**Background**

A university student team enters a desert rover contest each year. It needs a six-wheeled, remotely driven rover with a robotic arm that crosses rocky ground, fetches objects and works handles on equipment. The team designs, builds, drives and repairs it, and builds one a year. The work is done in the university's general machine shop. Nothing can be spent on dies or moulds for a single rover, and the shop's printer does not take flexible filament.

**Goals**

- Drive at 0.9 m/s or more on firm ground.
- Climb a 25° slope, and stay parked on it with the power cut.
- Keep all six wheels on the ground while any one of them stands on a rock 150 mm high.
- Leave at least 180 mm free under the body.
- Pick up a 5 kg object from the ground 300 mm ahead of the front wheels, and hold 5 kg at the arm's full reach.
- Swing that load sideways while the rover stands across a 20° slope.
- Grip objects up to 100 mm wide.
- Work for 45 minutes on one charge.

**Constraints**

- Contest rules: the rover, ready for inspection, fits in a cube of 1.2 m and weighs no more than 50 kg.
- One red button on the outside cuts all drive power. The arm must not fall when it is pressed.
- The supply is 48 V, to suit the team's chargers. The battery must come out without disturbing other parts.
- The ground is dry and dusty. Rain is not expected.
- Bought parts and material should stay within US$18,000. Student labour is free, but the students are still learning, so parts that get bent or worn must be replaceable with hand tools.

The designer's answer:

**What the hill, the rock and the load ask**

I aim at 48 kg and size the drives for 53 kg, or 520 N. That puts 87 N on each wheel if they share evenly. I count three times that, 260 N, when a wheel lands.

A 25° slope pulls with 520 × sin 25° = 220 N. On a wheel of 90 mm radius that is 220 × 0.09 / 6 = 3.3 N m each. The arm must hold 49 N at its full reach, and the box of 1.2 m decides how it travels.

**Six wheels on uneven rock**

A rigid chassis with its front wheel on a 150 mm rock would hold the middle wheel 150 × 483/936 = 77 mm off the ground. Springs would keep contact, but their load changes with travel. I choose a rocker on each side with a two-wheeled bogie at its front. It needs no springs.

With the middle wheel on the rock, the bogie turns about 25° against the rocker, and its stop allows 35°. A bar across the deck links both rockers, so the body takes the mean of their angles. Its ±8° gives each rocker about ±25°. A geared differential would need a shaft across the frame just where the turntable's drive hangs.

The axles span 936 mm, and with 180 mm wheels the rover is 1,116 mm long. Each rocker turns on two 6004 bearings 54 mm apart. Half the rover's weight acts 137 mm outside their middle: 260 × (137 + 27)/54 = 790 N on the outer one, which is light for this size.

**Turning without steering**

Four steering pivots would add four more actuators, about 3.5 kg if they match the wheel drives. I steer by skidding. With a friction of 0.7, turning on the spot takes about 115 N m, or 4 N m at each wheel.

The bought wheel actuator gives 10 N m rated and 25 N m peak. It turns at 110 rpm, which is 1.04 m/s. Its spring brake holds 1 × 9 = 9 N m without power.

**Tyres the printer can't make**

A moulded tyre needs a mould, and flexible filament is ruled out. So four rings cut from rubber sheet, 18 mm wide each, are keyed and glued on a printed PETG rim. A laser-cut aluminium disc carries the rim. Lugs in its notches pass the torque, so the screws don't have to.

**An arm that has to fold**

Stretched forward, the arm would make the rover about 1.8 m long. It therefore folds back over the deck, about 775 mm above the ground. Upper arm, forearm and hand measure 422, 318 and 420 mm to the middle of the grip, 1,160 mm in all.

| Joint | Needed with 5 kg, level and stretched | Available |
|---|---|---|
| Shoulder | 57 + about 53 for the arm itself = 110 N m | 60 × 36/15 × 0.95 = 137, rated 135 |
| Elbow | 36 + about 18 = 54 N m | 36 × 32/16 × 0.95 = 68 |
| Wrist | 21 + about 4 = 25 N m | 2 × 5.6 × 3 × 0.92 = 31 |

The arm's own shares are estimates.

A shoulder gearmotor on the joint's axis would stick out 200 mm beside a fork only 136 mm wide. I lay the shoulder's motor behind its joint and the elbow's along the upper arm, and turn the corner with steel bevel gears. Strain-wave drives everywhere would save those gears, but the budget rules them out. Only the turntable gets one, because it needs a hollow shaft for the arm's leads.

The gears push their forks apart. Each joint's shaft therefore ties both plates together through flanged rings, and a needle bearing supports each of these two pinions close behind its teeth. I estimate that the shoulder wheel still backs off 0.07 mm at the rated load and 0.15 mm at the drive's peak.

A roll motor in the hand would add 170 mm of length and 49 N × 0.17 m = 8 N m at every joint behind it. Instead, two motors on the forearm drive a bevel differential. Together they pitch the hand, and opposed they roll it. The price is that both motions share the 31 N m.

**One bearing under the arm**

A crossed roller ring in the deck carries the arm alone. The turntable drive hangs from its own output and is kept from turning by a 1.52 mm spring-steel blade, so the two bearings don't strain each other. Eight M4 screws clamp the stack: 8 × 5.6 kN × 0.15 × 22.5 mm = 151 N m by friction, against a peak of 107. Across a 20° slope the stretched arm asks for about 40 N m, and the drive gives 52.

**A grip that stays shut**

An M8 screw pulls a bronze nut, whose links close two fingers. At 1,550 N each finger presses with 775 × 24/128 = 145 N in the middle of the grip. The screw holds without power, so this motor needs no brake. A steel sleeve ends the opening stroke after 9 mm.

**Making one, and mending it**

- The frame is drawn in one-inch slotted profile, sawn and screwed. A weldment could be lighter, but a moved bracket would mean cutting it.
- Most flat parts are 6061 plate cut by laser. The arm plates' round seats and dowel holes are then milled in one set-up, because they place the gears.
- Legs are sawn box tube with pressed spacers, so bolts can't crush them.
- Hubs, collars and shafts are turned. The knuckles and motor plates are milled.
- The fingers, palm and wrist cover are sintered nylon. The gripper's tub and lid are printed ABS, and the covers over the shoulder's and elbow's pinions PETG.

Drives, gears, bearings, battery and electronic units are bought. Four distribution boards are made for this rover.

**Power and leads**

The pack holds 48 V × 10 Ah = 480 Wh and gives 60 A. Over 45 minutes that allows 640 W on average, less than six wheel drives at their rated 125 W. A pack of 15 Ah would allow 960 W, but weighs about 1.4 kg more. The stop button opens the contactor, which cuts every drive and closes the brakes.

Leads run down each leg to splice boxes and plugs. The arm's leads rise through a 21 mm bore. Flexing leads are clipped or tied on both sides of their joints, except at the bogies' splice boxes and in the hand, where only slack spares the terminals and the plug. Ties must be added there before release.

**Order of work**

The bottom frame gets its floor and electronics while it is open, then uprights and top frame. Rockers, bogies and wheels follow, then the deck. The arm goes on joint by joint, with the covers already screwed over the shoulder's and elbow's pinions. At shoulder and elbow the gears mesh before the joint's shaft goes in. With the arm turned aside, four screws and two plugs free the battery, which lifts straight out.

**Check against the brief**

- **1.2 m cube:** met, at 1,116 × 912 × about 775 mm.
- **50 kg:** missed. The parts add up to an estimated 49.7 kg, with about 1.5 kg of leads to come, which is 1.2 kg too many. My aim of 48 kg did not hold, because I spent mass on stiff arm forks and strong wheel drives. The 6.4 m of frame rail must change to 20 mm profile, once its strength is worked out and nuts, brackets and end screws are chosen to suit: at about 0.5 instead of 0.79 kg/m it saves 1.8 kg. That leaves some 0.6 kg for errors in my estimates, so the mass must then be added up again.
- **0.9 m/s:** met, at 1.04 m/s.
- **25° slope:** met on drive torque. Parking should hold, as I estimate up to 8 N m at a rear wheel on 30° against 9 N m of brake. Traction on loose ground is to be tested.
- **150 mm rock:** met by the joints' travel.
- **180 mm under the body:** met. The rails are at 255 mm, and the lowest loop of lead is near 220 mm.
- **5 kg from the ground:** met. The grip reaches about 400 mm ahead of the front tyres.
- **5 kg at full reach:** met on torque, with about a fifth in hand.
- **Swing across 20°:** met on torque. Tipping with the arm out downhill is to be worked out, then tested, with the rover roped from uphill and the reach let out in steps. The computer limits the arm's downhill reach by the measured tilt, to what left the uphill wheels firmly on the ground in that test, and this may fall short of full reach. If so, the goal is missed and the wheels must stand further apart, for which the box leaves 288 mm.
- **100 mm grip:** met, at about 110 mm in the middle of the grip. The open fingers stand closer together toward the palm, so the widest objects are held near the tips.
- **45 minutes:** not shown yet, and to be tested. The pack allows 640 W on average, which does not cover six wheel drives at their rated 125 W. The wheels take 220 × 1.04 = 229 W on the steepest climb, and 6 × 4 N m × 11.5 rad/s = 276 W when turning on the spot at full speed. Losses, electronics and the arm come on top, and must be added up over a contest run. Above 640 W it takes the 15 Ah pack, with its 1.4 kg saved elsewhere.
- **Stop button:** met by the circuit for cutting the drives. The arm's brakes close and the gripper's screw locks, but the brakes' torque isn't specified, so it is open whether the arm stays up. At the motors they must hold at least 110 / (120 × 36/15) = 0.38 N m for the shoulder, 0.27 for the elbow and 0.08 for each wrist motor.
- **48 V and battery removal:** met, once the arm is turned aside.
- **Dust:** to be tested. Ball bearings are sealed and the wrist's mitre gears are covered, but the other gears and the electronics bay are open. The four distribution boards, of which only one is in the bay, need covers, still to be drawn. Open gears can also catch fingers, so a printed cover goes round each of the shoulder's and elbow's pinions and ends about 1.5 mm from the wheel's teeth. The wrist's large gears have no room for more, as they clear the folded upper arm by only 2 mm. They are still open, so the elbow must fold a few degrees less, which the box's height allows, to make room for a cover. Even then nobody may reach for the arm before the stop button is pressed.
- **Mending with hand tools:** met for the legs and wheels, which are bolted. A worn tyre is glued, so it is changed with its rim. Worn pivot bearings are pressed in and would need the shop's press. The team therefore carries spare housings, knuckles and other bearing holders with new bearings already pressed in, which bolt on, so this is met too.
- **US$18,000:** not costed. Suppliers' prices must be added up before anything is ordered. Slotted profile, laser-cut plate and a single strain-wave drive serve it.

The wheel actuator's dimensions must be checked against the unit ordered before its brackets are cut. The folded arm also hides part of the positioning antenna's sky.

The model that follows still has the one-inch frame rails, and must not be released before the lighter ones are worked out and drawn.

design.py (build123d, millimetres) builds the pieces and their assembly, and ends with product, the parts list, where each made piece names the folder of its shop programs. Its other words: bodies: what moves as one, the first standing still; joins: how the copies of a body hold; joints: a tree, each at 0 in the pose drawn; stops: copies that meet at the end of a range; loops: pins that close a linkage; couples: gears, screws, belts and cables; rolls: how it runs on the floor; cables: drawn only; order: each copy with the way it comes from, and how far; show: about six seconds of the product at work; along: threaded on before the wire is fixed; carries: the load of its use; yearly: how many are made in a year; spec: the ratings, loads, sizes and flows of such a product; drives: what moves each axis; tools: tool points with their payload. Part 1 of 5:

FILE: design.py
"""Six-wheeled rocker-bogie rover with a folding five-axis arm. Front is -x, the rover's left is -y."""

from collections import defaultdict
from contextlib import contextmanager
from math import acos, asin, atan2, cos, degrees, hypot, pi, radians, sin, tan

from build123d import *


def polar(length, angle, start=(0, 0)):
    return (start[0] + length * cos(radians(angle)), start[1] + length * sin(radians(angle)))


def ring(diameter, count, first=0):
    return [polar(diameter / 2, first + k * 360 / count) for k in range(count)]


def corners(x, y):
    return [(-x, -y), (x, -y), (x, y), (-x, y)]


# ---------------------------------------------------------------- sizes
# Stock and standards
SHEET, PLATE, STOUT, THICK, HEAVY, BLOCK = 1.52, 3.04, 4.76, 6.35, 9.53, 12.7
PLY = 6
CLEAR = {3: 3.4, 4: 4.5, 5: 5.5, 6: 6.6, 8: 9}
PITCH = {3: 0.5, 4: 0.7, 5: 0.8, 6: 1, 8: 1.25, 10: 1.5, 12: 1.75}
BEARINGS = {"6001": (12, 28, 8), "6003": (17, 35, 10), "6004": (20, 42, 12), "6203": (17, 40, 12), "7201": (12, 32, 10), "F6804": (20, 32, 7)}
SLIP = 0.02  # off a shaft that slides through a bearing or a reamed hole
PRESS = 0.02  # off a hole that takes a dowel, a bush or a bearing's outer ring
CUP_PRESS = 0.04  # off a hole in aluminium that takes a drawn-cup needle bearing: R6
PILOT_PLAY = 0.2  # off a spigot that stands in a laser-cut hole
TUBE_PLAY = 0.3  # off what slides into a tube as extruded
LEAD_IN = 0.5
P_CLIP, P_CLIP_TAB, P_CLIP_WALL = 12, 1.2, 1.8  # cushioned clips to DIN 3016: width, doubled band, and band with its rubber
SIDES = {"left": -1, "right": 1}

# Frame: one-inch slotted profile, slot 6.5 for M5 T-nuts, core for M6
RAIL, SLOT, LIP, SLOT_INSIDE, SLOT_DEPTH, CORE = 25.4, 6.5, 2.2, 14.8, 8.1, 5
FRONT, FRAME_LENGTH, FRAME_WIDTH, BOTTOM, TOP = -240, 630, 530, 255, 430
REAR = FRONT + FRAME_LENGTH
RAIL_Y, LOW_Z, HIGH_Z = (FRAME_WIDTH - RAIL) / 2, BOTTOM + RAIL / 2, TOP - RAIL / 2
FRONT_X, REAR_X, MID_X = FRONT + RAIL / 2, REAR - RAIL / 2, -28
TOP_CROSS = [FRONT_X, FRONT_X + RAIL, MID_X, REAR_X]
BOTTOM_CROSS = [FRONT_X, MID_X, REAR_X]
CROSS_LENGTH, UPRIGHT_LENGTH = FRAME_WIDTH - 2 * RAIL, TOP - BOTTOM - 2 * RAIL
END_THREAD, HEAD_BORE, HEAD_SUNK = 18, 11, 8.5  # sunk heads bear on the core, not on the lips
BRACKET_LEG, BRACKET_WIDTH, BRACKET_BEND, BRACKET_HOLES = 57, 22, 4, (22, 47)
FLOOR_Z = BOTTOM + RAIL
FLOOR_SCREWS = [(x, s * y) for x, y in ((MID_X, 150), (200, RAIL_Y), (REAR_X, 150)) for s in (-1, 1)]
FLOOR_NOTCH, FLOOR_NOTCH_X = (36, 16, 3), 157
FLOOR_CLIP_Y, RAIL_CLIP_X = (-1, 42), 21  # the screws of the clips on the shoulder's and the arm's lead, and on a leg's feed
GROUND_PLATE, GNSS_AT, GNSS_SCREWS, GNSS_DOME, GNSS_STUD = 100, (340, 205), (-20, 20), (54, 18), (12, 12)
ANTENNA_PLATE, ANTENNA_AT, ANTENNA_SCREWS, ANTENNA_SOCKET = (118, 95), (329, -178), (-30, 30), (-30, 0)
PANEL, PANEL_Y, PANEL_SCREWS = (160, TOP - BOTTOM), 150, (-60, 60)
STOP_AT, ISOLATOR_AT, ISOLATOR_SCREWS, CHARGE_AT, PANEL_WINDOW = (45, 12), (-35, 4), (-28, 28), (8, 42), (96, 44, 6, 0, -52)
CLAMP, CLAMP_Y, CLAMP_SCREWS = (90, 25, 40), 130, (-52, 52)  # on the rail in front of the floor, which cools it
CAMERA_AT = (TOP_CROSS[1], -130)

# Electronics bay: middle on the floor, size, screws from below
BAY = {
    "Computer": ((275, 150), (110, 100, 45), [(-40, -35), (40, 35)]),
    "Radio": ((322, -212), (64, 40, 112), [(-20, 0), (20, 0)]),
    "Converter": ((105, -195), (50, 60, 75), [(0, -18), (0, 18)]),
    "Navigation unit": ((35, -125), (40, 50, 16), [(0, -16), (0, 16)]),
    "Contactor": ((70, 175), (48, 68, 58), [(0, -27), (0, 27)]),
    "Main fuse": ((188, 130), (26, 72, 28), [(0, -12), (0, 12)]),
    "Control fuse": ((115, 175), (16, 44, 24), [(0, -8), (0, 8)]),
    "Charge fuse": ((160, 20), (16, 44, 24), [(0, -8), (0, 8)]),
    "Charge diode": ((158, 78), (24, 44, 16), [(0, -8), (0, 8)]),
}
RADIO_VENT, RADIO_VENT_AT, RADIO_PORT, RADIO_PORTS = [(0, 0)] + ring(15, 6) + ring(30, 12), (-6, 26), (8, 11), [(21, z) for z in range(36, 85, 16)]
CONVERTER_WINDOW, CONVERTER_WINDOW_AT = (16, 14), (11, 24)
BATTERY, BATTERY_AT, STRAP_Y, STRAP_WIDTH, STRAP_FOOT, TRAY_RIM = (135, 170, 88), (267, -19), (-66, 66), 25, 24, 20
BATTERY_PLUG, BATTERY_LOOP, TEE_NUT = (22, 11, 20), (90, 25, 22), (5.4, 5, 15)  # XT90; lifting loop; the nut's barrel, its length and the flange
TRAY_WINDOW = (110, 134, 10)
STRAP_INSIDE, STRAP_BOLT, STRAP_TOE, TRAY_INSIDE = BATTERY[0] / 2 + 0.3, BATTERY[0] / 2 + 16, BATTERY[0] / 2 + SHEET + STRAP_FOOT, BATTERY[1] / 2 + 0.5
BOARD, BOARD_STANDOFF = 1.6, 10
POWER_BOARD, POWER_BOARD_AT, POWER_BOARD_HOLES = (100, 150), (62, 20), corners(45, 70) + [(45, 0)]  # the fifth post backs the screw terminals
LEG_BOARD, LEG_BOARD_POINT, LEG_BOARD_AT, LEG_BOARD_HOLES = (44, 48), 10, (-49, 67), [(-17.5, 19.5), (17.5, 19.5), (0, -28)]
ARM_BOARD, ARM_BOARD_AT, ARM_BOARD_HOLES = (78, 66), (168, 92), [(-34, 28), (34, 28), (-34, -28), (-12, -28)]
# Where the plugs sit on the boards
POWER_PLUGS = {"left legs": (-34, -55), "turntable": (-34, -33), "shoulder": (-34, -11), "arm": (-34, 11), "clamp": (-34, 33), "right legs": (-34, 55),
               "bus": (22, 8), "return": (40, -20), "contactor": (40, 56), "stop": (40, 42), "converter": (20, 66), "CAN": (-34, -43)}
LEG_FEED, LEG_WINDOW, LEG_OUTLET_X, LEG_OUTLET_Y = (0, 11), (24, 24), 5.3, -12
PEG, SIDE_PEG = (5.33, 5.62), 10.05  # of upright and lying Mega-Fit plugs, from the middle of their pins
ARM_PLUGS = {"feed": (-22, -17), "elbow": (-22, -5), "left wrist": (-22, 7), "right wrist": (-22, 19), "gripper": (0, 19), "hand supply": (18, 19)}
HAND_SUPPLY, HAND_SUPPLY_AT, HAND_SUPPLY_SCREWS = (42, 38, 16), (16, -12), [(-12, 0), (12, 0)]

# Wheels
WHEEL, TREAD, WHEEL_OUTSIDE, RIBS, GROOVE_DEPTH, GROOVE_WIDTH = 180, 72, 456, 24, 5, 10
DISH, DISH_DEPTH, EYE, DISC_SEAT, RIM_BORE = 140, 17, 106, 19, 156
RIM, RIM_KEYS, RIM_KEY, TYRE_RINGS, GLUE = 166, 6, (4, 6), 4, 0.1
SPOKES, RIM_SCREWS, DISC_PILOT = 5, 138, 16
NOTCH_WIDTH, NOTCH_DEPTH, LUG, LUG_AT = 52, 21, (12, 5, 4), 65
DRIVE, DRIVE_LENGTH, DRIVE_SCREWS, DRIVE_THREAD, BRAKE, BRAKE_LENGTH = 98, 50, 85, 12, 60, 18  # the brake's can is the pilot
DRIVE_SOCKET = (22, 2)
OUTPUT, OUTPUT_RISE, OUTPUT_THREAD, HUB_SCREWS, ADAPTER_BORE = 40, 4, 10, 28, 10

# Legs: each is laid out from the apex where the middle lines of two tubes meet
LEG_Y, TUBE, FRONT_TUBE, TUBE_WALL = 350, 30, 40, 2
LEG_IN, LEG_OUT = LEG_Y - TUBE / 2, LEG_Y + TUBE / 2
ROCKER_X, ROCKER_DROP = -100, 30
REAR_LEG, REAR_SLOPE, FRONT_LEG, FRONT_SLOPE, BOGIE_LEG, BOGIE_SLOPE = 532, 32, 299, 24.5, 270, 33
ROCKER_APEX = (ROCKER_X, WHEEL / 2 + REAR_LEG * sin(radians(REAR_SLOPE)))
ROCKER = (ROCKER_X, ROCKER_APEX[1] - ROCKER_DROP)
KNUCKLE_DROP, KNUCKLE_WIDTH, KNUCKLE_EYE, KNUCKLE_NECK, TONGUE, TONGUE_BOLTS = 33, 28, 21, 56, 60, (72, 102)
BOGIE = polar(KNUCKLE_DROP, FRONT_SLOPE - 90, polar(FRONT_LEG, 180 + FRONT_SLOPE, ROCKER_APEX))
BOGIE_APEX = (BOGIE[0], WHEEL / 2 + BOGIE_LEG * sin(radians(BOGIE_SLOPE)))
ROCKER_TUBE_START, ROCKER_BOLTS, BOGIE_TUBE_START, BOGIE_BOLTS = 50, (65, 105), 66, (78, 106)
TUBE_SHORT, DRIVE_BOLTS = 48, (60, 90)  # from the axle
LEG_SPACER, LEG_SPACER_TIGHT = 10, 0.05
SPLICE_BOX, SPLICE_AT, PLUG, TIE_PITCH, TIE_WIDTH = (42, 30, 18), 125, (40, 16, 8), 20, 4.8
HARNESS, HARNESS_OFF, ROCKER_TIES, REAR_TIES = 7, 11, (140, 208, 216), (160, 290)
BOGIE_SWING, STOP_RADIUS, STOP_PIN = (-45, 35), 24, 6  # at 35 the middle drive nears the rocker's hub
ROCKER_HUB, ROCKER_PILOT, ROCKER_SCREWS = 62, 30, 50
HUB_HOLES, HUB_HOLE, ROCKER_SHAFT_HOLE, TONGUE_HOLE = ring(46, 6, 30), 10, (12, 100), (18, 90)  # to save weight
HOUSING_IN, HOUSING_LENGTH, HOUSING_PILOT, HOUSING_FLANGE, FLANGE_THICK, HOUSING_SCREWS = 250, 66, 54, 84, 10, 70
MOUNT_WIDTH, MOUNT_SCREWS = 100, (-35, 35)
ROCKER_GRIP, ROCKER_WASHER = LEG_OUT + PLATE - HOUSING_IN, 5
BOGIE_GRIP = TUBE + 2 * PLATE
# Collars: the hole in the plate, the flange and its thickness
BOGIE_COLLAR, BALL_COLLAR, ARM_COLLAR = (16, 24, 2), (12, 16, 1.5), (22, 42, 3)
COLLAR_SCREWS, SHIM = ring(32, 4, 45), 0.46
HOUSING_SEAT = FRAME_WIDTH / 2 + THICK - HOUSING_IN
# Pivot shafts: journal, grip, thread and its length, hexagon's flats and height, collar
ROCKER_SHAFT = (BEARINGS["6004"][0], ROCKER_GRIP, 12, 21, 24, 5, 23.5)
PIVOT_SHAFT, BAR_SHAFT = ((BEARINGS["7201"][0], grip, 10, 17, 17, 5, 16) for grip in (BOGIE_GRIP + 2 * BOGIE_COLLAR[2], BOGIE_GRIP))
ADAPTER_LENGTH = WHEEL_OUTSIDE - DISC_SEAT - PLATE - (LEG_OUT + THICK + DRIVE_LENGTH + OUTPUT_RISE)

# Deck and differential
TABLE_X, DECK_REAR, DECK_WIDTH, DECK_TONGUE, STRIP = -115, -5, 230, (50, 90), (32, 4)
DECK_Z = TOP + HEAVY
DECK_SLOT, DECK_POCKETS, DECK_POCKET = (20, 172, 6, FRONT + 20 - TABLE_X), corners(38, 84), (54, 7)  # under the strip, and in the underside
STRIP_SCREWS = [(FRONT_X, y) for y in (-100, 100)]
DECK_SCREWS = [(TOP_CROSS[1], y) for y in (-75, 75)] + [(MID_X, y) for y in (-100, -45, 45, 100)]
BAR_X, BAR_GAP, BAR_MIDDLE, BAR_TIP, BAR_SWING, POST, POST_PITCH = 25, 20, 30, 18, 8, 20, 25
BAR_HUB, BAR_PILOT, BAR_SCREWS, BAR_BOLTS, BAR_HOLE, BAR_HOLES = 54, 34, 44, (150, 300), 14, (55, 85, 115, 185, 215, 245, 275)
BAR_Z = TOP + BOGIE_GRIP - BAR_GAP / 2
LEVER = BAR_Z - ROCKER[1]
ROD_END, BALL, BALL_WIDTH, LINK_ROD = 36, 16, 12, 80  # M8 rod end to ISO 12240-4
POST_TURN = asin((BAR_MIDDLE - BAR_TIP) / LEG_Y) - radians(BAR_SWING)
POST_X = BAR_X + (BAR_MIDDLE + POST / 2 - RAIL_Y * sin(POST_TURN)) / cos(POST_TURN)
POST_ROW = (POST_X, POST_X + POST_PITCH)
GUIDE, GUIDE_REACH, GUIDE_TAIL = (12.7, 19.05), 95, 8  # the bar's section, and its ends before the first post and behind the second
POST_HEIGHT = BAR_Z - GUIDE[1] / 2 - TOP

# Turntable
RING_BORE, RING_SPLIT, RING_OUTSIDE, RING_HEIGHT, RING_INNER_SCREWS, RING_OUTER_SCREWS = 35, 64, 95, 15, ring(45, 8, 22.5), ring(83, 8)  # crossed roller ring RU66
RING_Z, DECK_BORE, CABLE_BORE, TABLE_STOP, TABLE_PIN = 438, 70, 21, 56, 8
TABLE_DRIVE, TABLE_DRIVE_LENGTH, TABLE_DRIVE_SCREWS, TABLE_DRIVE_Z = 90, 78, ring(83, 8, 22.5), TOP - STOUT - SHEET
TABLE_OUTPUT, TABLE_OUTPUT_THREAD, TABLE_RECESS, HUB_GAP = 56, 11, 4, 0.5
TABLE_OUTPUT_Z = TABLE_DRIVE_Z + OUTPUT_RISE
BLADE_X, BLADE_ROOT, BLADE_HOLLOW, BLADE_END = 58, (-32, 7), (48.5, -16, -2.5), 9  # of the torque plate
BLADE_SCREWS = [(BLADE_X, y) for y in (36, 50)]
HUB_FLANGE, HUB_FLANGE_THICK, HUB_PILOT_HEIGHT = 58, 3, 5
BASE_Z = RING_Z + RING_HEIGHT + HUB_FLANGE_THICK
BASE_FRONT, BACK_X, BACK_RISE, BASE_SCREWS, BACK_SCREWS = -32, 50, 40, (-12, 16, 44), (-26, -5, 16)
FOOT_SCREWS = [(BACK_X + BLOCK / 2, y) for y in (-42, 42)]  # up through the base plate into the motor plate
BACK_DOWELS = (-45, 5.5)
CHEEK_IN, CHEEK_NOSE, CHEEK_WINDOW, CHEEK_WINDOW_AT, BACK_CABLE_HOLE = 58.5, 30, (20, 34), (50, -5), (0, -52)
CHEEK_OUT = CHEEK_IN + HEAVY
BACK_CLIP = (-44, 34)  # up from the motor's axis, and to the left
MOTOR_TIE_X, MOTOR_LEAD = 206, 5

# Arm as folded: x along it from the turntable's axis, z from the ground
YAW, TOOL_DIP, TOOL_ROLL = -10, 18, 36
SHOULDER, UPPER_ARM, FOREARM = (-40, 537), (411, 98), (-305, 89)
ELBOW = (SHOULDER[0] + UPPER_ARM[0], SHOULDER[1] + UPPER_ARM[1])
WRIST = (ELBOW[0] + FOREARM[0], ELBOW[1] + FOREARM[1])
UPPER_IN, FORE_IN, ARM_BOSS, BEAM, BEAM_SLOPE = 50, 34, 42, 28, -6
UPPER_OUT, FORE_OUT = UPPER_IN + STOUT, FORE_IN + THICK
# Barrels: bearing, the wheel's seat, flange, screw circle, the key's length and its middle from the arm's middle
SHOULDER_BARREL, ELBOW_BARREL = ("6203", 50, 74, 63, 28, 27), ("6003", 44, 68, 57, 25, 17)
BARREL_FLANGE_THICK, BARREL_KEY, BARREL_KEY_DEPTH, STANDOFF = 10, (8, 7), 4, 12
SNAP_RING, SNAP_GROOVE, SNAP_RECESS = (2.3, 1.5), (0.6, 1.6), (2.5, 2)  # Seeger SW: depth and width of ring, groove and the wheel's recess
UPPER_STANDOFFS = [(28, 75), (110, 72), (110, 118)]
FORE_STANDOFFS = [(105, 19), (180, -19), (262, 8)]  # along and across the beam, from the wrist
UPPER_CABLE_SLOT = ((112, 88), (112, 102), 12)
UPPER_SLOTS = [UPPER_CABLE_SLOT, ((240, 76), (266, 76), 12), ((222, 98), (229, 117), 10), ((284, 112), (296, 104), 10)]
FORE_SLOTS = [((95, -2), (150, -2), 18), ((175, 2), (228, 2), 18)]
ELBOW_PLATE_AT, ELBOW_PLATE_HEIGHT, ELBOW_PLATE_SCREWS, ELBOW_PLATE_DOWELS = 66, 60, (-11, 11), (-23, 23)
STIFFENER, STIFFENER_NOSE, STIFFENER_ROOT, STIFFENER_THREAD = (56, 6), (17, 10), (21, 16), 14  # width and thickness; reach and radius; length and thickness
STIFFENER_SCREWS = [(0, s * (UPPER_IN - STIFFENER_ROOT[1] / 2)) for s in (-1, 1)]
WRIST_MOTOR_Y, WRIST_PLATE_AT, WRIST_PLATE_HEIGHT, WRIST_PLATE_SCREWS, WRIST_PLATE_DOWELS = 67.5, 64, 52, (-20.5, 20.5), (-12, 12)
PLATE_DOWEL, WRIST_DOWEL = (6, 16, 13), (4, 12, 7.5)  # diameter, length, and depth of the hole in the motor plate
DOWEL_SLOT = 1  # longer than wide: it takes up the scatter of two dowels' distance
GUARD, GUARD_AT = 70, 47
ARM_LEAD, UPPER_LEADS, UPPER_LEADS_Z, UPPER_TIE_AT, FORE_TIE_AT = 4.5, (-42, -37, -32), 61, 253, 142
ELBOW_LEADS, NECK_SLOPE, NECK_TIE, NECK_HOLE = (46, 41, 36), 135, (50, 28), 7  # from the elbow's axis; the tie's hole along and across the forearm's neck
# Straight bevel gears: module, teeth, mate's teeth, face, profile shift, hub, apex to back, bore
SHOULDER_WHEEL, SHOULDER_PINION = (3, 36, 15, 17, -0.3, SHOULDER_BARREL[2], UPPER_IN, SHOULDER_BARREL[1]), (3, 15, 36, 17, 0.3, 30, 91, 17)
ELBOW_WHEEL, ELBOW_PINION = (2.5, 32, 16, 13, -0.25, ELBOW_BARREL[2], FORE_IN, ELBOW_BARREL[1]), (2.5, 16, 32, 13, 0.25, 25, 66.5, 14)
CROWN, WRIST_PINION = (3, 33, 11, 12, -0.35, 90, 25, 19), (3, 11, 33, 12, 0.35, 24, 61, 10)
SIDE_MITRE, ROLL_MITRE = (2.5, 20, 20, 10, 0, 40, 32, 17), (2.5, 20, 20, 10, 0, 45, 34, 23)
BACKLASH, CROWN_WEB, CROWN_SCREWS, CROWN_FLANGE, CROWN_FLANGE_THICK, CROWN_RELIEF, CROWN_RING = 0.15, 4, 34, 44, 4, (49, 78), 26
KEYS = {10: (3, 1.4), 14: (5, 2.3), 17: (5, 2.3), 44: (8, 3.3), 50: (8, 3.3)}  # DIN 6885: width and depth in the hub
# Pinion carriers: the drawn-cup needle bearing (bore, outside, length), nose, flange, and the nose's end from the apex
SHOULDER_CARRIER, ELBOW_CARRIER, CARRIER_FLANGE, CARRIER_SPIGOT = ((30, 37, 16), 46, 76, 58), ((25, 32, 12), 40, 64, 44.5), 9, 4
# Printed covers over these pinions: wall, room round the pinion, room before the wheel; radius and thickness of the ears
GEAR_COVER, GEAR_COVER_EAR = (1.6, 1, 1.5), (3.5, 3)
# Gearmotors: gearbox diameter and length, motor diameter and length, pilot, screw circle, screw
SHOULDER_DRIVE, SHOULDER_NOSE = (80, 85, 78, 115, 50, 64, 6), 35
ELBOW_DRIVE = (60, 75, 57, 95, 40, 52, 5)
WRIST_DRIVE, WRIST_FLANGE = (48, 60, 42, 110, 25, 36, 4), 5
# Wrist
CROSS_HEAD, CROSS_FLAT, CROSS_HALF, SLEEVE_START = 30, 13.45, 12, 14.5
CROSS_PIN, PIN_HEAD, PIN_THREAD, PIN_PLAY = (10, 100), (16, 7), (8, 13), 0.04  # shoulder screw to ISO 7379, and the end play that it leaves
WRIST_BUSH, ROLL_BUSH, BUSH_LENGTH, BUSH_FLANGE = (10, 12, 18), (16, 18, 24), 12, 1  # ISO 3547: bore, outside, flange
SLEEVE_FLATS, CLIP_GROOVE = SIDE_MITRE[7] - SLIP, (16.2, 1.1)  # DIN 471 groove
ROLL_HUB, ROLL_PILOT, ROLL_SPIGOT, ROLL_SCREWS, ROLL_NECK = 46, 28, 2, 37, 21
ROLL_PLAY = 0.25  # along the stem: more than the hub and the bushes' flanges scatter together
ROLL_RECESS, ROLL_SHIELD = ROLL_BUSH[2] + 0.4, (55, 3)  # the shield closes the cover's mouth
COVER, COVER_WALL, COVER_NOSE, COVER_POST, COVER_EYE = 31, 2.5, 37, 12, (22, 4)  # radius, wall, reach along the tool; the tie's eye, along the tool and high
COVER_HOLES = [(-14, -22), (-14, 22), (0, -22), (0, 22), (14, -22), (14, 22)]
COIL, COIL_START, COIL_PITCH, COIL_TURNS = 60, 39, 4.8, 3  # the gripper's lead round the roll hub

# Gripper: x along the tool from the wrist's middle, y across the fingers, z toward the lid
HAND_X, NOSE_X, HAND_WIDTH, HAND_HEIGHT, HAND_EDGE, LID, TUB_WALL, TUB_END = 66, 240, 100, 58, 5, 5, 3.5, 8
STEM_END = HAND_X + ROLL_PLAY
TUB_BOLTS, PALM_BOLTS, NUT_POCKET, HAND_CABLE_HOLE, HAND_CABLE_BORE = corners(33, 15), corners(38, 6), 3, (-34, 0), 16
LID_SCREWS = [(x, y) for x in (102, 208) for y in (-43, 43)]
PALM_BASE, PALM_CHEEK, FINGER_THICK, FINGER_PLAY, EAR_THICK = 10, 8, 20, 0.3, 13.6
FINGER_PIVOT, FINGER_EAR, FINGER_END, FINGER_TIP, FINGER_LINK, FINGER_PIN, FINGER_BUSH = (292, 36), (312, 12), 432, 460, 40, 4, 8
TENON_AT, TENON, LINK_EYE = (435, 16), 11, FINGER_PIN + 0.03
NUT_X, NUT_LENGTH, NUT_WIDTH, NUT_RIB, NUT_TRAVEL = FINGER_EAR[0] - FINGER_LINK, 14, 36, 8.4, 9
NUT_STOP, PAD_FROM, PAD, PAD_SUNK = 10, (376, 10), (15, 4), 2  # the pad's width and thickness
PALM_OUTSIDE, PALM_PLATE, PALM_PLATE_BORE, STOP_WASHER = FINGER_THICK / 2 + FINGER_PLAY + PALM_CHEEK, (44, 19, 3), 10.5, (5.3, 15, 1.2)  # large washer to ISO 7093
NUT_STOP_X = NUT_X + NUT_LENGTH / 2 + NUT_TRAVEL + NUT_STOP / 2
GRIP_MOTOR, GRIP_MOTOR_LENGTH, GRIP_PILOT, GRIP_SCREWS, GRIP_SCREW_LENGTH = 36, 95, 16, 26, 47
TOOL_POINT, PAYLOAD = 420, 5


# ---------------------------------------------------------------- features
def wrap(*circles):
    """The face inside a band laid anticlockwise round circles (x, y, r); a negative r is a hollow, 0 a sharp corner."""
    after = circles[1:] + circles[:1]
    normals = [degrees(atan2(b[1] - a[1], b[0] - a[0]) - acos((a[2] - b[2]) / hypot(b[0] - a[0], b[1] - a[1]))) for a, b in zip(circles, after)]
    edges = []
    for k, (here, there) in enumerate(zip(circles, after)):
        start, end, r = normals[k - 1], normals[k], here[2]
        if r:
            sweep = (end - start) % 360 if r > 0 else -((start - end) % 360)
            edges.append(Edge.make_three_point_arc(*(polar(r, start + sweep * f, here) for f in (0, 0.5, 1))))
        edges.append(Edge.make_line(polar(r, end, here), polar(there[2], end, there)))
    return Face(Wire(edges))


def profile(*turns):
    """The half section of a turned piece about z, from corners (diameter, z) or (diameter, z, chamfer)."""
    spots, points = [Vector(t[0] / 2, 0, t[1]) for t in turns], []
    for k, (spot, turn) in enumerate(zip(spots, turns)):
        points += [spot + (other - spot).normalized() * turn[2] for other in (spots[k - 1], spots[(k + 1) % len(spots)])] if turn[2:] else [spot]
    return Face(Wire.make_polygon(points))


def along(point, way, x=None):
    """A place at the point whose z points this way."""
    return Plane(point, x_dir=x, z_dir=way).location


def on_face(points, z=0):
    return [Pos(x, y, z) for x, y in points]


def holes(points, diameter):
    with Locations(*points):
        Hole(diameter / 2)


def drill_depth(size, depth):
    return depth + 3 * PITCH[size]


def tapped(places, size, depth):
    """Blind threads into the faces whose outward normals are the places' z."""
    core, bottom = size - PITCH[size], -drill_depth(size, depth)
    section = profile((0, 0), (0, bottom - core / 2 / tan(radians(59))), (core, bottom), (core, -depth), (size, -depth), (size, 0))
    with Locations(*places):
        add(Solid.revolve(section, 360, Axis.Z), mode=Mode.SUBTRACT)


def sunk(places, diameter, depth):
    """Plain blind holes into the faces whose outward normals are the places' z."""
    with Locations(*places):
        Cylinder(diameter / 2, depth, align=(Align.CENTER, Align.CENTER, Align.MAX), mode=Mode.SUBTRACT)


def drilled(places, diameter, depth):
    """Blind holes with a drill's point into the faces whose outward normals are the places' z."""
    with Locations(*places):
        add(Solid.revolve(profile((0, 0), (0, -depth - diameter / 2 / tan(radians(59))), (diameter, -depth), (diameter, 0)), 360, Axis.Z), mode=Mode.SUBTRACT)


def reamed(places, diameter, depth):
    """For pressed dowels."""
    drilled(places, diameter - PRESS, depth)


def hexagon(flats, bottom, top, mode=Mode.ADD, place=Pos()):
    face = Face(Wire.make_polygon([(x, y, bottom) for x, y in ring(flats / cos(pi / 6), 6)]))
    extrude(place * face, top - bottom, dir=place.z_axis.direction, mode=mode)


def slots(rows):
    for a, b, width in rows:
        extrude(wrap((*a, width / 2), (*b, width / 2)), 2 * BLOCK, both=True, mode=Mode.SUBTRACT)


def rounded(width, height, radius, x=0, y=0):
    return wrap(*((x + a, y + b, radius) for a, b in corners(width / 2 - radius, height / 2 - radius)))


def on_beam(x, y):
    """A spot along and across the forearm's beam, seen from the elbow."""
    return polar(y, BEAM_SLOPE + 90, polar(x, BEAM_SLOPE, FOREARM))


def bevel_spot(gear, rise, across=0):
    """A spot on a bevel gear's back cone, so far outside the pitch circle; the apex is the origin."""
    module, teeth, mate = gear[:3]
    cone = atan2(teeth, mate)
    return Vector(module * teeth / 2 + rise * cos(cone), across, module * mate / 2 - rise * sin(cone))


def bevel_toe(gear):
    return 1 - 2 * gear[3] / (gear[0] * hypot(gear[1], gear[2]))


def bevel_crests(gear):
    """The tips of a bevel gear's teeth at the toe and at the heel."""
    heel = bevel_spot(gear, gear[0] * (1 + gear[4]))
    return heel * bevel_toe(gear), heel


def bevel_front(gear):
    """From the apex to the flat front of a bevel gear."""
    return round(bevel_spot(gear, -gear[0] * (1.25 - gear[4])).Z * bevel_toe(gear), 1)


def bevel_teeth(gear, first=0):
    """Blank and 20 degree involute teeth of a straight bevel gear; a gap lies at the angle first."""
    module, teeth, mate, face, shift, hub, back, bore = gear
    cone, toe, pressure = atan2(teeth, mate), bevel_toe(gear), radians(20)
    tip, root, radius = module * (1 + shift), -module * (1.25 - shift), module * teeth / 2 / cos(cone)
    rim = bevel_spot(gear, max(root - 4, (hub - module * teeth) / 2 / cos(cone)))
    crest, front = bevel_spot(gear, tip), bevel_front(gear)
    web = [(hub, rim.Z)] if 2 * rim.X > hub + 0.1 else []
    revolve(profile((bore, front), (2 * toe * bevel_spot(gear, root).X, front), (2 * toe * crest.X, toe * crest.Z), (2 * crest.X, crest.Z),
                    (2 * rim.X, rim.Z), *web, (hub, back), (bore, back, LEAD_IN)), Axis.Z)
    base = radius * cos(pressure)

    def flank(rise, side):
        roll = acos(base / max(radius + rise, base))
        half = (pi * module / 2 - 2 * shift * module * tan(pressure) + BACKLASH) / (2 * radius) + tan(roll) - roll - tan(pressure) + pressure
        return bevel_spot(gear, (radius + rise) * cos(half) - radius, side * (radius + rise) * sin(half))

    low, high = max(root, base - radius), tip + 0.2
    sections = []
    for size in (toe - 0.08, 1.06):
        left, right = ([flank(rise, side) * size for rise in (root, low, (low + high) / 2 - module / 4, high)] for side in (-1, 1))
        roof = bevel_spot(gear, high + module) * size
        edges = [Edge.make_line(left[0], right[0]), Edge.make_line(left[3], roof), Edge.make_line(roof, right[3]), Edge.make_three_point_arc(*left[1:]), Edge.make_three_point_arc(*right[1:])]
        sections.append(Wire(edges + [Edge.make_line(*side[:2]) for side in (left, right) if low > root]))
    with PolarLocations(0, teeth, first):
        add(Solid.make_loft(sections, ruled=True), mode=Mode.SUBTRACT)


def keyway(bore):
    width, depth = KEYS[bore]
    Box(bore / 2 + depth, width, 200, align=(Align.MIN, Align.CENTER, Align.CENTER), mode=Mode.SUBTRACT)


STANDS = (Align.CENTER, Align.CENTER, Align.MIN)
HANGS = (Align.CENTER, Align.CENTER, Align.MAX)
X, Y, Z = Vector(1, 0, 0), Vector(0, 1, 0), Vector(0, 0, 1)


# ---------------------------------------------------------------- frame
def rail_outline():
    """The corners of the slotted profile, anticlockwise."""
    half = RAIL / 2
    slot = [(half, SLOT / 2), (half - LIP, SLOT / 2), (half - LIP, SLOT_INSIDE / 2), (SLOT_INSIDE / 2 + 1.5, SLOT_INSIDE / 2), (half - SLOT_DEPTH, half - SLOT_DEPTH - 1.5)]
    side = [(half, 1 - half), *((a, -b) for a, b in slot), *slot[::-1], (half, half - 1)]
    return side + [(-b, a) for a, b in side] + [(-a, -b) for a, b in side] + [(b, -a) for a, b in side]


def rail(length, crossings=(), threaded=False):
    with BuildPart() as part:
        with BuildSketch(Plane.YZ):
            Polygon(*rail_outline(), align=None)
            Circle(CORE / 2, mode=Mode.SUBTRACT)
        extrude(amount=length)
        if crossings:
            holes([(x - FRONT, 0) for x in crossings], CLEAR[6])
            sunk([Pos(x - FRONT, 0, RAIL / 2) for x in crossings], HEAD_BORE, HEAD_SUNK)
        if threaded:
            sunk([along((0, 0, 0), -X), along((length, 0, 0), X)], 6, END_THREAD)
    return part.part


def make_top_rail():
    """Each cross hole takes a stop post's spigot from above and its screw from below, on either side of the rover."""
    with BuildPart() as part:
        add(rail(FRAME_LENGTH, TOP_CROSS))
        holes([along((x - FRONT, 0, 0), Y) for x in POST_ROW], CLEAR[6])
        sunk([along((x - FRONT, s * RAIL / 2, 0), Y * s) for x in POST_ROW for s in (-1, 1)], HEAD_BORE, HEAD_SUNK)
    return part.part


def make_bottom_rail():
    return rail(FRAME_LENGTH, BOTTOM_CROSS)


def make_cross_rail():
    return rail(CROSS_LENGTH, threaded=True)


def make_upright():
    return rail(UPRIGHT_LENGTH)


def make_corner_bracket():
    outer = BRACKET_BEND + PLATE
    with BuildPart() as part:
        section = wrap((outer, outer, outer), (BRACKET_LEG, 0, 0), (BRACKET_LEG, PLATE, 0), (outer, outer, -BRACKET_BEND), (PLATE, BRACKET_LEG, 0), (0, BRACKET_LEG, 0))
        extrude(Plane.XZ * section, BRACKET_WIDTH / 2, both=True)
        sunk([Pos(x, 0, PLATE) for x in BRACKET_HOLES] + [along((PLATE, 0, z), X) for z in BRACKET_HOLES], CLEAR[5], PLATE)
    return part.part


def bay_screws():
    return [(x + a, y + b) for (x, y), size, screws in BAY.values() for a, b in screws]


def strap_bolts():
    return [(x, y) for x in (-STRAP_BOLT, STRAP_BOLT) for y in STRAP_Y]


def make_floor():
    """Lies on the bottom rails, and is notched round the rear brackets."""
    side = [(MID_X - RAIL / 2, FRAME_WIDTH / 2 - 3), (REAR - RAIL - BRACKET_LEG - 4, FRAME_WIDTH / 2 - 3), (REAR - RAIL - BRACKET_LEG - 4, CROSS_LENGTH / 2 - 2),
            (REAR - RAIL - 2, CROSS_LENGTH / 2 - 2), (REAR - RAIL - 2, CROSS_LENGTH / 2 - BRACKET_LEG - 4), (REAR, CROSS_LENGTH / 2 - BRACKET_LEG - 4)]
    with BuildPart() as part:
        with BuildSketch() as sketch:
            Polygon(*((x, -y) for x, y in side), *side[::-1], align=None)
            fillet(sketch.vertices(), 4)
            with Locations(*((FLOOR_NOTCH_X, s * side[0][1]) for s in (-1, 1))):
                RectangleRounded(*FLOOR_NOTCH, mode=Mode.SUBTRACT)
        extrude(amount=PLY)
        holes(FLOOR_SCREWS + [(MID_X, y) for y in FLOOR_CLIP_Y], CLEAR[5])
        holes(bay_screws(), CLEAR[4])
        holes([(BATTERY_AT[0] + x, BATTERY_AT[1] + y) for x, y in strap_bolts()], TEE_NUT[0])
        holes([(POWER_BOARD_AT[0] + x, POWER_BOARD_AT[1] + y) for x, y in POWER_BOARD_HOLES], CLEAR[3])
    return part.part


def make_antenna_plate():
    with BuildPart() as part:
        extrude(rounded(*ANTENNA_PLATE, 10), PLY)
        holes([(REAR_X - ANTENNA_AT[0], y) for y in ANTENNA_SCREWS], CLEAR[5])
        holes([ANTENNA_SOCKET], 6.5)  # SMA bulkhead socket, 1/4-36
    return part.part


def make_ground_plate():
    """The GNSS antenna's ground plane; it lies on the frame's rear corner, clear of the arm."""
    with BuildPart() as part:
        Cylinder(GROUND_PLATE / 2, SHEET, align=STANDS)
        Hole(GNSS_STUD[0] / 2 + PILOT_PLAY)
        holes([(REAR_X - GNSS_AT[0], y) for y in GNSS_SCREWS], CLEAR[5])
    return part.part


def make_switch_panel():
    with BuildPart() as part:
        extrude(rounded(*PANEL, 6) - rounded(*PANEL_WINDOW), PLATE)
        holes([(x, s * (HIGH_Z - LOW_Z) / 2) for x in PANEL_SCREWS for s in (-1, 1)], CLEAR[5])
        holes([STOP_AT], 22.5)  # 22 mm pushbutton to IEC 60947-5-1
        holes([ISOLATOR_AT], 39)
        holes([CHARGE_AT], 16.3)  # GX16 socket
        holes([(ISOLATOR_AT[0] + x, ISOLATOR_AT[1]) for x in ISOLATOR_SCREWS], CLEAR[4])
    return part.part


def make_battery_tray():
    inside, bend = TRAY_INSIDE, SHEET
    outside, rise = inside + SHEET, SHEET + bend
    with BuildPart() as part:
        section = wrap((bend - inside, rise, rise), (inside - bend, rise, rise), (outside, TRAY_RIM, 0), (inside, TRAY_RIM, 0),
                       (inside - bend, rise, -bend), (bend - inside, rise, -bend), (-inside, TRAY_RIM, 0), (-outside, TRAY_RIM, 0))
        extrude(Plane.YZ * section, STRAP_TOE, both=True)
        extrude(rounded(*TRAY_WINDOW), SHEET, mode=Mode.SUBTRACT)
        holes(strap_bolts(), CLEAR[4])
    return part.part


def make_battery_strap():
    inside, height, bend = STRAP_INSIDE, BATTERY[2], SHEET
    rise, toe = SHEET + bend, STRAP_TOE
    under = [(inside - bend, height - bend, -bend), (inside + rise, rise, rise), (toe, 0, 0)]
    over = [(toe, SHEET, 0), (inside + rise, rise, -bend), (inside - bend, height - bend, rise)]
    with BuildPart() as part:
        section = wrap(*under, *over, *((-x, z, r) for x, z, r in over[::-1] + under[::-1]))
        extrude(Plane.XZ * section, STRAP_WIDTH / 2, both=True)
        holes([(-STRAP_BOLT, 0), (STRAP_BOLT, 0)], CLEAR[4])
    return part.part


def deck_blank():
    """Its origin is on the turntable's axis; the tongue at the rear carries the differential bar."""
    front, rear, end, half, neck = FRONT - TABLE_X, DECK_REAR - TABLE_X, DECK_TONGUE[0] - TABLE_X, DECK_WIDTH / 2, DECK_TONGUE[1] / 2
    side = [(front + 4, half - 4, 4), (rear - 8, half - 8, 8), (rear + 10, neck + 10, -10), (end - 20, neck - 20, 20)]
    with BuildPart() as part:
        extrude(wrap(*((x, -y, r) for x, y, r in side), *side[::-1]), HEAVY)
        holes([(x - TABLE_X, y) for x, y in DECK_SCREWS + STRIP_SCREWS], CLEAR[5])
        extrude(rounded(*DECK_SLOT), HEAVY, mode=Mode.SUBTRACT)
        holes([(0, 0)], DECK_BORE)
        holes(RING_OUTER_SCREWS, 4)
        holes(BLADE_SCREWS, 6)
        holes([(-TABLE_STOP, 0)], TABLE_PIN - PRESS)
        holes([(BAR_X - TABLE_X, 0)], BEARINGS["6001"][0])
    return part.part


def make_deck_plate():
    with BuildPart() as part:
        add(deck_blank())
        sunk([Pos(0, 0, HEAVY)], RING_OUTSIDE, DECK_Z - RING_Z)
        sunk([along((x, y, 0), -Z) for x, y in DECK_POCKETS], *DECK_POCKET)
    return part.part


def make_deck_strip():
    with BuildPart() as part:
        extrude(rounded(STRIP[0], DECK_WIDTH, 4, STRIP[0] / 2), STRIP[1])
        holes([(x - FRONT, y) for x, y in STRIP_SCREWS], CLEAR[5])
    return part.part


def board(outline, mounting, *pegs):
    with BuildPart() as part:
        extrude(outline, BOARD)
        for spots, diameter in ((mounting, 3.2), *pegs):
            holes(spots, diameter)
    return part.part


def make_power_board():
    return board(rounded(*POWER_BOARD, 3), POWER_BOARD_HOLES, ([(x - PEG[1], y - PEG[0]) for x, y in (POWER_PLUGS[f"{side} legs"] for side in SIDES)], 1.8))


def make_leg_board():
    x, y = LEG_BOARD[0] / 2, LEG_BOARD[1] / 2
    return board(wrap((-x, -y, 0), (0, -y - LEG_BOARD_POINT, 0), (x, -y, 0), (x, y, 0), (-x, y, 0)), LEG_BOARD_HOLES,
                 ([(LEG_FEED[0] - PEG[0], LEG_FEED[1] - PEG[1])], 1.8), ([(s * (LEG_OUTLET_X + SIDE_PEG), LEG_OUTLET_Y) for s in (-1, 1)], 3))


def make_arm_board():
    return board(rounded(*ARM_BOARD, 3), ARM_BOARD_HOLES + [(HAND_SUPPLY_AT[0] + x, HAND_SUPPLY_AT[1] + y) for x, y in HAND_SUPPLY_SCREWS])


# ---------------------------------------------------------------- spacers and shafts
def spacer(bore, outside, length):
    edge = min(0.2, length / 10)
    with BuildPart() as part:
        revolve(profile((bore, 0), (outside, 0, edge), (outside, length, edge), (bore, length)), Axis.Z)
    return part.part


def collar(bore, length, hole, flange, thick):
    """Goes in from outside through a fork's plate, once the fork is in place, and bears on what lies inside; its flange stands on z = 0."""
    with BuildPart() as part:
        revolve(profile((bore, -length, 0.3), (hole - SLIP, -length, 0.3), (hole - SLIP, 0), (flange, 0), (flange, thick, LEAD_IN), (bore, thick, 0.3)), Axis.Z)
    return part.part


def make_leg_spacer():
    """Pressed through one wall of a leg's tube up to the other; it keeps the bolt from crushing the tube."""
    return spacer(CLEAR[5], LEG_SPACER + LEG_SPACER_TIGHT, TUBE - TUBE_WALL)


def make_rocker_spacer():
    return spacer(20.5, 26, HOUSING_LENGTH - 2 * BEARINGS["6004"][2])


def make_rocker_washer():
    """Thick enough to bridge the bearing's bore under the locknut."""
    return spacer(12.4, 26, ROCKER_WASHER)


def make_bogie_spacer():
    return spacer(12.2, 16, KNUCKLE_WIDTH - 2 * BEARINGS["7201"][2])


def make_bogie_ring():
    return collar(BEARINGS["7201"][0], PLATE + (TUBE - KNUCKLE_WIDTH) / 2, *BOGIE_COLLAR)


def make_bar_spacer():
    return spacer(CLEAR[5], 10, BAR_GAP)


def make_bar_foot():
    return spacer(12.2, 16, BAR_Z - BAR_GAP / 2 - DECK_Z)


def make_bar_ring():
    return spacer(12.2, 16, BAR_GAP - 2 * BEARINGS["6001"][2])


def make_bar_ball_spacer():
    return collar(8, PLATE + (BAR_GAP - BALL_WIDTH) / 2, *BALL_COLLAR)


def make_lever_ball_spacer():
    return collar(8, PLATE + (TUBE - BALL_WIDTH) / 2, *BALL_COLLAR)


def make_stop_post():
    """Its spigot stands in the rail, so that the bar can't drive it along the slot. It is tapped through, for a screw from each end."""
    spigot, foot = HEAD_BORE - 0.1, 0.5 - HEAD_SUNK
    with BuildPart() as part:
        revolve(profile((6, foot), (spigot, foot, LEAD_IN), (spigot, 0), (POST, 0, 0.3), (POST, POST_HEIGHT, 0.3), (6, POST_HEIGHT)), Axis.Z)
    return part.part


def make_bar_guide():
    """Reaches from its two posts in between the bar's plates, and catches a bar that is lifted or leant on before its bearings feel it."""
    with BuildPart() as part:
        with BuildSketch(Plane.YZ.offset(-GUIDE_REACH)):
            Rectangle(*GUIDE)
        extrude(amount=GUIDE_REACH + POST_PITCH + GUIDE_TAIL)
        holes([(0, 0), (POST_PITCH, 0)], CLEAR[6])
    return part.part


def make_shoulder_spacer():
    return spacer(17.5, 22, 2 * (UPPER_OUT - BEARINGS["6203"][2]))


def shaft_ring(length):
    """A collar with a closed end: it centres an arm's shaft in the fork, and the screw in the shaft's end draws it onto the bearing.

    Its flange is screwed to the fork's plate, so that the shaft ties both plates together and they share the bevel wheel's thrust.
    """
    (hole, flange, thick), bore = ARM_COLLAR, BEARINGS["6003"][0]
    with BuildPart() as part:
        revolve(profile((bore, -length, LEAD_IN), (hole - SLIP, -length, 0.3), (hole - SLIP, 0), (flange, 0), (flange, thick, LEAD_IN), (8.4, thick), (8.4, 0), (bore, 0)), Axis.Z)
        holes(COLLAR_SCREWS, CLEAR[4])
    return part.part


def make_ring_shim():
    """Lies under a shaft ring's flange. The pair is picked from the foil's gauges at assembly: it sets the bevel wheel's mounting distance."""
    with BuildPart() as part:
        Cylinder(ARM_COLLAR[1] / 2, SHIM, align=STANDS)
        Hole(ARM_COLLAR[0] / 2 + PILOT_PLAY)
        holes(COLLAR_SCREWS, CLEAR[4])
    return part.part


def make_shoulder_ring():
    return shaft_ring(CHEEK_OUT + SHIM - UPPER_OUT)


def make_elbow_spacer():
    return spacer(17.5, 22, 2 * (FORE_OUT - BEARINGS["6003"][2]))


def make_elbow_ring():
    return shaft_ring(UPPER_OUT + SHIM - FORE_OUT)


def make_roll_washer():
    return spacer(8.4, 22, 3)


def make_finger_bush():
    return spacer(5.2, FINGER_BUSH, FINGER_THICK + 2 * FINGER_PLAY)


def make_stop_sleeve():
    """The gripper's nut runs up against it; a bolt goes through it and both cheeks of the palm."""
    return spacer(5.2, NUT_STOP - SLIP, 2 * PALM_OUTSIDE)


def make_turntable_spacer():
    """Clamped between the ring bearing and the drive's output."""
    with BuildPart() as part:
        add(spacer(RING_BORE + 0.5, TABLE_OUTPUT, RING_Z - TABLE_OUTPUT_Z))
        holes(RING_INNER_SCREWS, CLEAR[4])
    return part.part


def threaded_end(journal, shoulder, size, length):
    """Corners from a journal's end through the relief groove to the thread's tip."""
    core, relief = size - 1.5 * PITCH[size], shoulder + 2 * PITCH[size]
    return [(journal, shoulder, LEAD_IN), (core, shoulder), (core, relief), (size, relief), (size, shoulder + length, round(0.65 * PITCH[size], 1)), (0, shoulder + length)]


def pivot_shaft(journal, grip, size, length, flats, head, collar):
    """Turned from hexagon bar. It ends short of its stack, so that the locknut clamps the inner rings: M10 at 12 N m, M12 at 20."""
    with BuildPart() as part:
        revolve(profile((0, -1), (collar, -1), (collar, 0), (journal - SLIP, 0), *threaded_end(journal - SLIP, grip - 0.5, size, length)), Axis.Z)
        with BuildSketch(Plane.XY.offset(-1)):
            RegularPolygon(flats / 2, 6, major_radius=False)
        extrude(amount=-head)
    return part.part


def make_rocker_shaft():
    with BuildPart() as part:
        add(pivot_shaft(*ROCKER_SHAFT))
        drilled([along((0, 0, -1 - ROCKER_SHAFT[5]), -Z)], *ROCKER_SHAFT_HOLE)
    return part.part


def make_pivot_shaft():
    return pivot_shaft(*PIVOT_SHAFT)


def make_bar_shaft():
    return pivot_shaft(*BAR_SHAFT)


def tie_rod(diameter, length, size, depth):
    with BuildPart() as part:
        revolve(profile((0, 0), (diameter, 0, LEAD_IN), (diameter, length, LEAD_IN), (0, length)), Axis.Z)
        tapped([along((0, 0, 0), -Z), Pos(0, 0, length)], size, depth)
    return part.part


def make_shoulder_shaft():
    return tie_rod(BEARINGS["6203"][0] - SLIP, 2 * (CHEEK_OUT + SHIM) - 0.6, 8, 16)


def make_elbow_shaft():
    return tie_rod(BEARINGS["6003"][0] - SLIP, 2 * (UPPER_OUT + SHIM) - 0.6, 8, 16)


def make_upper_standoff():
    return tie_rod(STANDOFF, 2 * UPPER_IN, 5, 14)


def make_forearm_standoff():
    return tie_rod(STANDOFF, 2 * FORE_IN, 5, 14)


def seats(bearing, length, *depths):
    """Corners down the bore of a housing that has a bearing against a shoulder at each end."""
    seat, relief, depths = BEARINGS[bearing][1] - PRESS, BEARINGS[bearing][1] - 4, depths or [BEARINGS[bearing][2]] * 2
    return [(seat, length, LEAD_IN), (seat, length - depths[1]), (relief, length - depths[1]), (relief, depths[0]), (seat, depths[0]), (seat, 0, LEAD_IN)]

# ---------------------------------------------------------------- rockers and bogies
def make_rocker_mount():
    with BuildPart() as part:
        extrude(rounded(MOUNT_WIDTH, TOP - BOTTOM, 8, 0, (TOP + BOTTOM) / 2 - ROCKER[1]), THICK)
        holes([(0, 0)], HOUSING_PILOT + PILOT_PLAY)
        holes(ring(HOUSING_SCREWS, 6) + [(x, z - ROCKER[1]) for x in MOUNT_SCREWS for z in (LOW_Z, HIGH_Z)], CLEAR[5])
    return part.part


def make_rocker_housing():
    flange = HOUSING_SEAT
    with BuildPart() as part:
        revolve(profile((HOUSING_PILOT, 0, 1), (HOUSING_PILOT, flange), (HOUSING_FLANGE, flange, LEAD_IN), (HOUSING_FLANGE, flange + FLANGE_THICK, 1),
                        (HOUSING_PILOT - 2, flange + FLANGE_THICK), (HOUSING_PILOT - 2, HOUSING_LENGTH, 1), *seats("6004", HOUSING_LENGTH)), Axis.Z)
        holes(ring(HOUSING_SCREWS, 6), 5)
    return part.part


def make_rocker_hub():
    """Lies between the rocker's plates; its neck reaches in to the outer bearing."""
    bore, neck = BEARINGS["6004"][0], HOUSING_IN + HOUSING_LENGTH - LEG_IN
    with BuildPart() as part:
        revolve(profile((bore, neck, LEAD_IN), (26, neck, LEAD_IN), (26, -PLATE - 2), (ROCKER_PILOT, -PLATE - 2, 1), (ROCKER_PILOT, 0), (ROCKER_HUB, 0, LEAD_IN),
                        (ROCKER_HUB, TUBE, LEAD_IN), (ROCKER_PILOT, TUBE), (ROCKER_PILOT, TUBE + PLATE, LEAD_IN), (bore, TUBE + PLATE, LEAD_IN)), Axis.Z)
        holes(ring(ROCKER_SCREWS, 6), CLEAR[5])
        holes(HUB_HOLES, HUB_HOLE)
    return part.part


def rocker_bolts():
    return [polar(a, angle, (0, ROCKER_DROP)) for angle in (-REAR_SLOPE, 180 + FRONT_SLOPE) for a in ROCKER_BOLTS]


def leg_board_holes():
    return [(LEG_BOARD_AT[0] + x, LEG_BOARD_AT[1] + y) for x, y in LEG_BOARD_HOLES]


def rocker_plate(*front_edge):
    rear, front = rocker_bolts()[1::2]
    with BuildPart() as part:
        extrude(wrap((0, 0, 40), (*rear, TUBE / 2), (42, 46, -20), (0, LEVER, BAR_TIP), *front_edge, (*front, FRONT_TUBE / 2)), PLATE)
        holes([(0, 0)], ROCKER_PILOT + PILOT_PLAY)
        holes(ring(ROCKER_SCREWS, 6) + rocker_bolts(), CLEAR[5])
        holes([(0, LEVER)], BALL_COLLAR[0])
        holes([(0, LEVER / 2 + 8)], 10)
    return part.part


def make_outer_rocker_plate():
    return rocker_plate((-42, 55, -20))


def make_inner_rocker_plate():
    """Has an ear for the leg board, with a window for its feed plug."""
    with BuildPart() as part:
        add(rocker_plate((-28, 103, -10), (*leg_board_holes()[0], 6), (-82, 27, -10)))
        holes(leg_board_holes(), CLEAR[3])
        extrude(rounded(*LEG_WINDOW, 4, LEG_BOARD_AT[0], LEG_BOARD_AT[1] + LEG_FEED[1] - 2), PLATE, mode=Mode.SUBTRACT)
    return part.part


def leg_tube(height, start, end, outer, inner, upright=()):
    """Along x from the leg's apex, z outward. Spacers go in through the outer wall at the plates, and through the inner one at a drive."""
    with BuildPart() as part:
        with BuildSketch(Plane.YZ.offset(start)):
            Rectangle(height, TUBE)
            Rectangle(height - 2 * TUBE_WALL, TUBE - 2 * TUBE_WALL, mode=Mode.SUBTRACT)
        extrude(amount=end - start)
        holes([(x, 0) for x in outer + inner] + [along((x, 0, 0), Y) for x in upright], CLEAR[5])
        sunk(spacer_mouths(outer, inner), LEG_SPACER, TUBE_WALL)
    return part.part


def spacer_mouths(outer, inner):
    return [along((x, 0, s * TUBE / 2), Z * s) for s, some in ((1, outer), (-1, inner)) for x in some]


FRONT_TUBE_CUT = (FRONT_TUBE, ROCKER_TUBE_START, FRONT_LEG - KNUCKLE_NECK, ROCKER_BOLTS, (), [FRONT_LEG - x for x in TONGUE_BOLTS])
REAR_TUBE_CUT = (TUBE, ROCKER_TUBE_START, REAR_LEG - TUBE_SHORT, ROCKER_BOLTS, tuple(REAR_LEG - x for x in DRIVE_BOLTS))
BOGIE_TUBE_CUT = (TUBE, BOGIE_TUBE_START, BOGIE_LEG - TUBE_SHORT, BOGIE_BOLTS, tuple(BOGIE_LEG - x for x in DRIVE_BOLTS))


def make_front_tube():
    return leg_tube(*FRONT_TUBE_CUT)


def make_rear_tube():
    return leg_tube(*REAR_TUBE_CUT)


def make_bogie_tube():
    return leg_tube(*BOGIE_TUBE_CUT)


KNUCKLE_PIN, KNUCKLE_BORE = polar(STOP_RADIUS, 90 - FRONT_SLOPE), 25
TONGUE_WIDTH, TONGUE_HEIGHT = TUBE - 2 * TUBE_WALL - TUBE_PLAY, FRONT_TUBE - 2 * TUBE_WALL - TUBE_PLAY


def knuckle_outline():
    low, high, end = KNUCKLE_DROP - TONGUE_HEIGHT / 2, KNUCKLE_DROP + TONGUE_HEIGHT / 2, KNUCKLE_NECK + TONGUE
    return wrap((0, 0, KNUCKLE_EYE), (KNUCKLE_NECK - 4, low - 20, -20), (end - 3, low + 3, 3), (end - 3, high - 3, 3), (24, high - 20, 20), (-30, 23, 7))


def make_knuckle():
    """Plugs into the rocker's front tube and holds the bogie's two angular-contact bearings, back to back; x points up the tube."""
    outside, width = BEARINGS["7201"][1:]
    with BuildPart() as part:
        extrude(knuckle_outline(), KNUCKLE_WIDTH / 2, both=True)
        with Locations(*((KNUCKLE_NECK + TONGUE, KNUCKLE_DROP, s * (TONGUE_WIDTH / 2 + 1)) for s in (-1, 1))):
            Box(2 * TONGUE, FRONT_TUBE, 2, mode=Mode.SUBTRACT)
        holes([(0, 0)], KNUCKLE_BORE)
        sunk([along(way * KNUCKLE_WIDTH / 2, way) for way in (Z, -Z)], outside - PRESS, width)
        chamfer(part.edges().filter_by(GeomType.CIRCLE).filter_by(lambda e: abs(e.radius - outside / 2) < 0.1 and abs(e.center().Z) > width), LEAD_IN)
        holes([along((x, KNUCKLE_DROP, 0), Y) for x in TONGUE_BOLTS], 5)
        drilled([along((KNUCKLE_NECK + TONGUE, KNUCKLE_DROP, 0), X)], *TONGUE_HOLE)
        holes([KNUCKLE_PIN], STOP_PIN - PRESS)
    return part.part


def bogie_bolts():
    return [polar(a, angle, (0, BOGIE_APEX[1] - BOGIE[1])) for angle in (-BOGIE_SLOPE, 180 + BOGIE_SLOPE) for a in BOGIE_BOLTS]


def make_bogie_plate():
    rear, front = bogie_bolts()[1::2]
    play = 0.2
    short = degrees(play / STOP_RADIUS)
    with BuildPart() as part:
        extrude(wrap((*rear, TUBE / 2), (0, 0, STOP_RADIUS + 9), (*front, TUBE / 2), (0, -112, -90)), PLATE)
        holes([(0, 0)], BOGIE_COLLAR[0])
        holes(bogie_bolts(), CLEAR[5])
        with BuildSketch():  # the stop pin's slot
            SlotArc(CenterArc((0, 0), STOP_RADIUS, 90 - BOGIE_SWING[1] + short, BOGIE_SWING[1] - BOGIE_SWING[0] - 2 * short, mode=Mode.PRIVATE), STOP_PIN + 2 * play)
        extrude(amount=PLATE, mode=Mode.SUBTRACT)
    return part.part


def make_splice_box():
    """Covers the splices of a drive's leads; it is open toward the tube."""
    length, width, height = SPLICE_BOX
    with BuildPart() as part:
        Box(length, width, height, align=STANDS)
        chamfer(part.edges().filter_by(Axis.X).group_by(Axis.Z)[-1], 2)
        Box(length - 4, width - 4, height - 2, align=STANDS, mode=Mode.SUBTRACT)
        Box(length, 18, height - 3, align=STANDS, mode=Mode.SUBTRACT)
    return part.part


# ---------------------------------------------------------------- wheels
def make_drive_bracket():
    with BuildPart() as part:
        extrude(wrap((0, 0, DRIVE / 2), (DRIVE_BOLTS[1], 0, 12)), THICK)
        holes([(0, 0)], BRAKE + PILOT_PLAY)
        holes(ring(DRIVE_SCREWS, 4, 45), CLEAR[4])
        holes([(x, 0) for x in DRIVE_BOLTS], CLEAR[5])
    return part.part


def make_hub_adapter():
    """Its skirt centres it on the drive's output and keeps dust off the seal."""
    skirt, bore = OUTPUT + 8, ADAPTER_BORE
    with BuildPart() as part:
        revolve(profile((bore, 0), (OUTPUT + 0.05, 0), (OUTPUT + 0.05, -3, LEAD_IN), (skirt, -3, LEAD_IN), (skirt, 4, 3), (OUTPUT, 4), (OUTPUT, ADAPTER_LENGTH, LEAD_IN),
                        (DISC_PILOT, ADAPTER_LENGTH), (DISC_PILOT, ADAPTER_LENGTH + PLATE, LEAD_IN), (bore, ADAPTER_LENGTH + PLATE)), Axis.Z)
        holes(ring(HUB_SCREWS, 6), CLEAR[4])
    return part.part


def make_wheel_disc():
    with BuildPart() as part:
        with BuildSketch():
            Circle(RIM_BORE / 2 - 0.3)
            with PolarLocations(0, SPOKES, 180 / SPOKES):
                add(wrap((23.5, 0, 3), (42.5, -13, 5), (42.5, 13, 5)), mode=Mode.SUBTRACT)
            with PolarLocations(RIM_BORE / 2, SPOKES, 180 / SPOKES):
                RectangleRounded(2 * NOTCH_DEPTH, NOTCH_WIDTH + 0.4, 5, mode=Mode.SUBTRACT)
        extrude(amount=PLATE)
        holes([(0, 0)], DISC_PILOT + PILOT_PLAY)
        holes(ring(HUB_SCREWS, 6) + ring(RIM_SCREWS, SPOKES), CLEAR[4])
    return part.part


def rim_keys(play, mode):
    with PolarLocations(RIM / 2, RIM_KEYS):
        Rectangle(RIM_KEY[0] + play, RIM_KEY[1] + play, mode=mode)
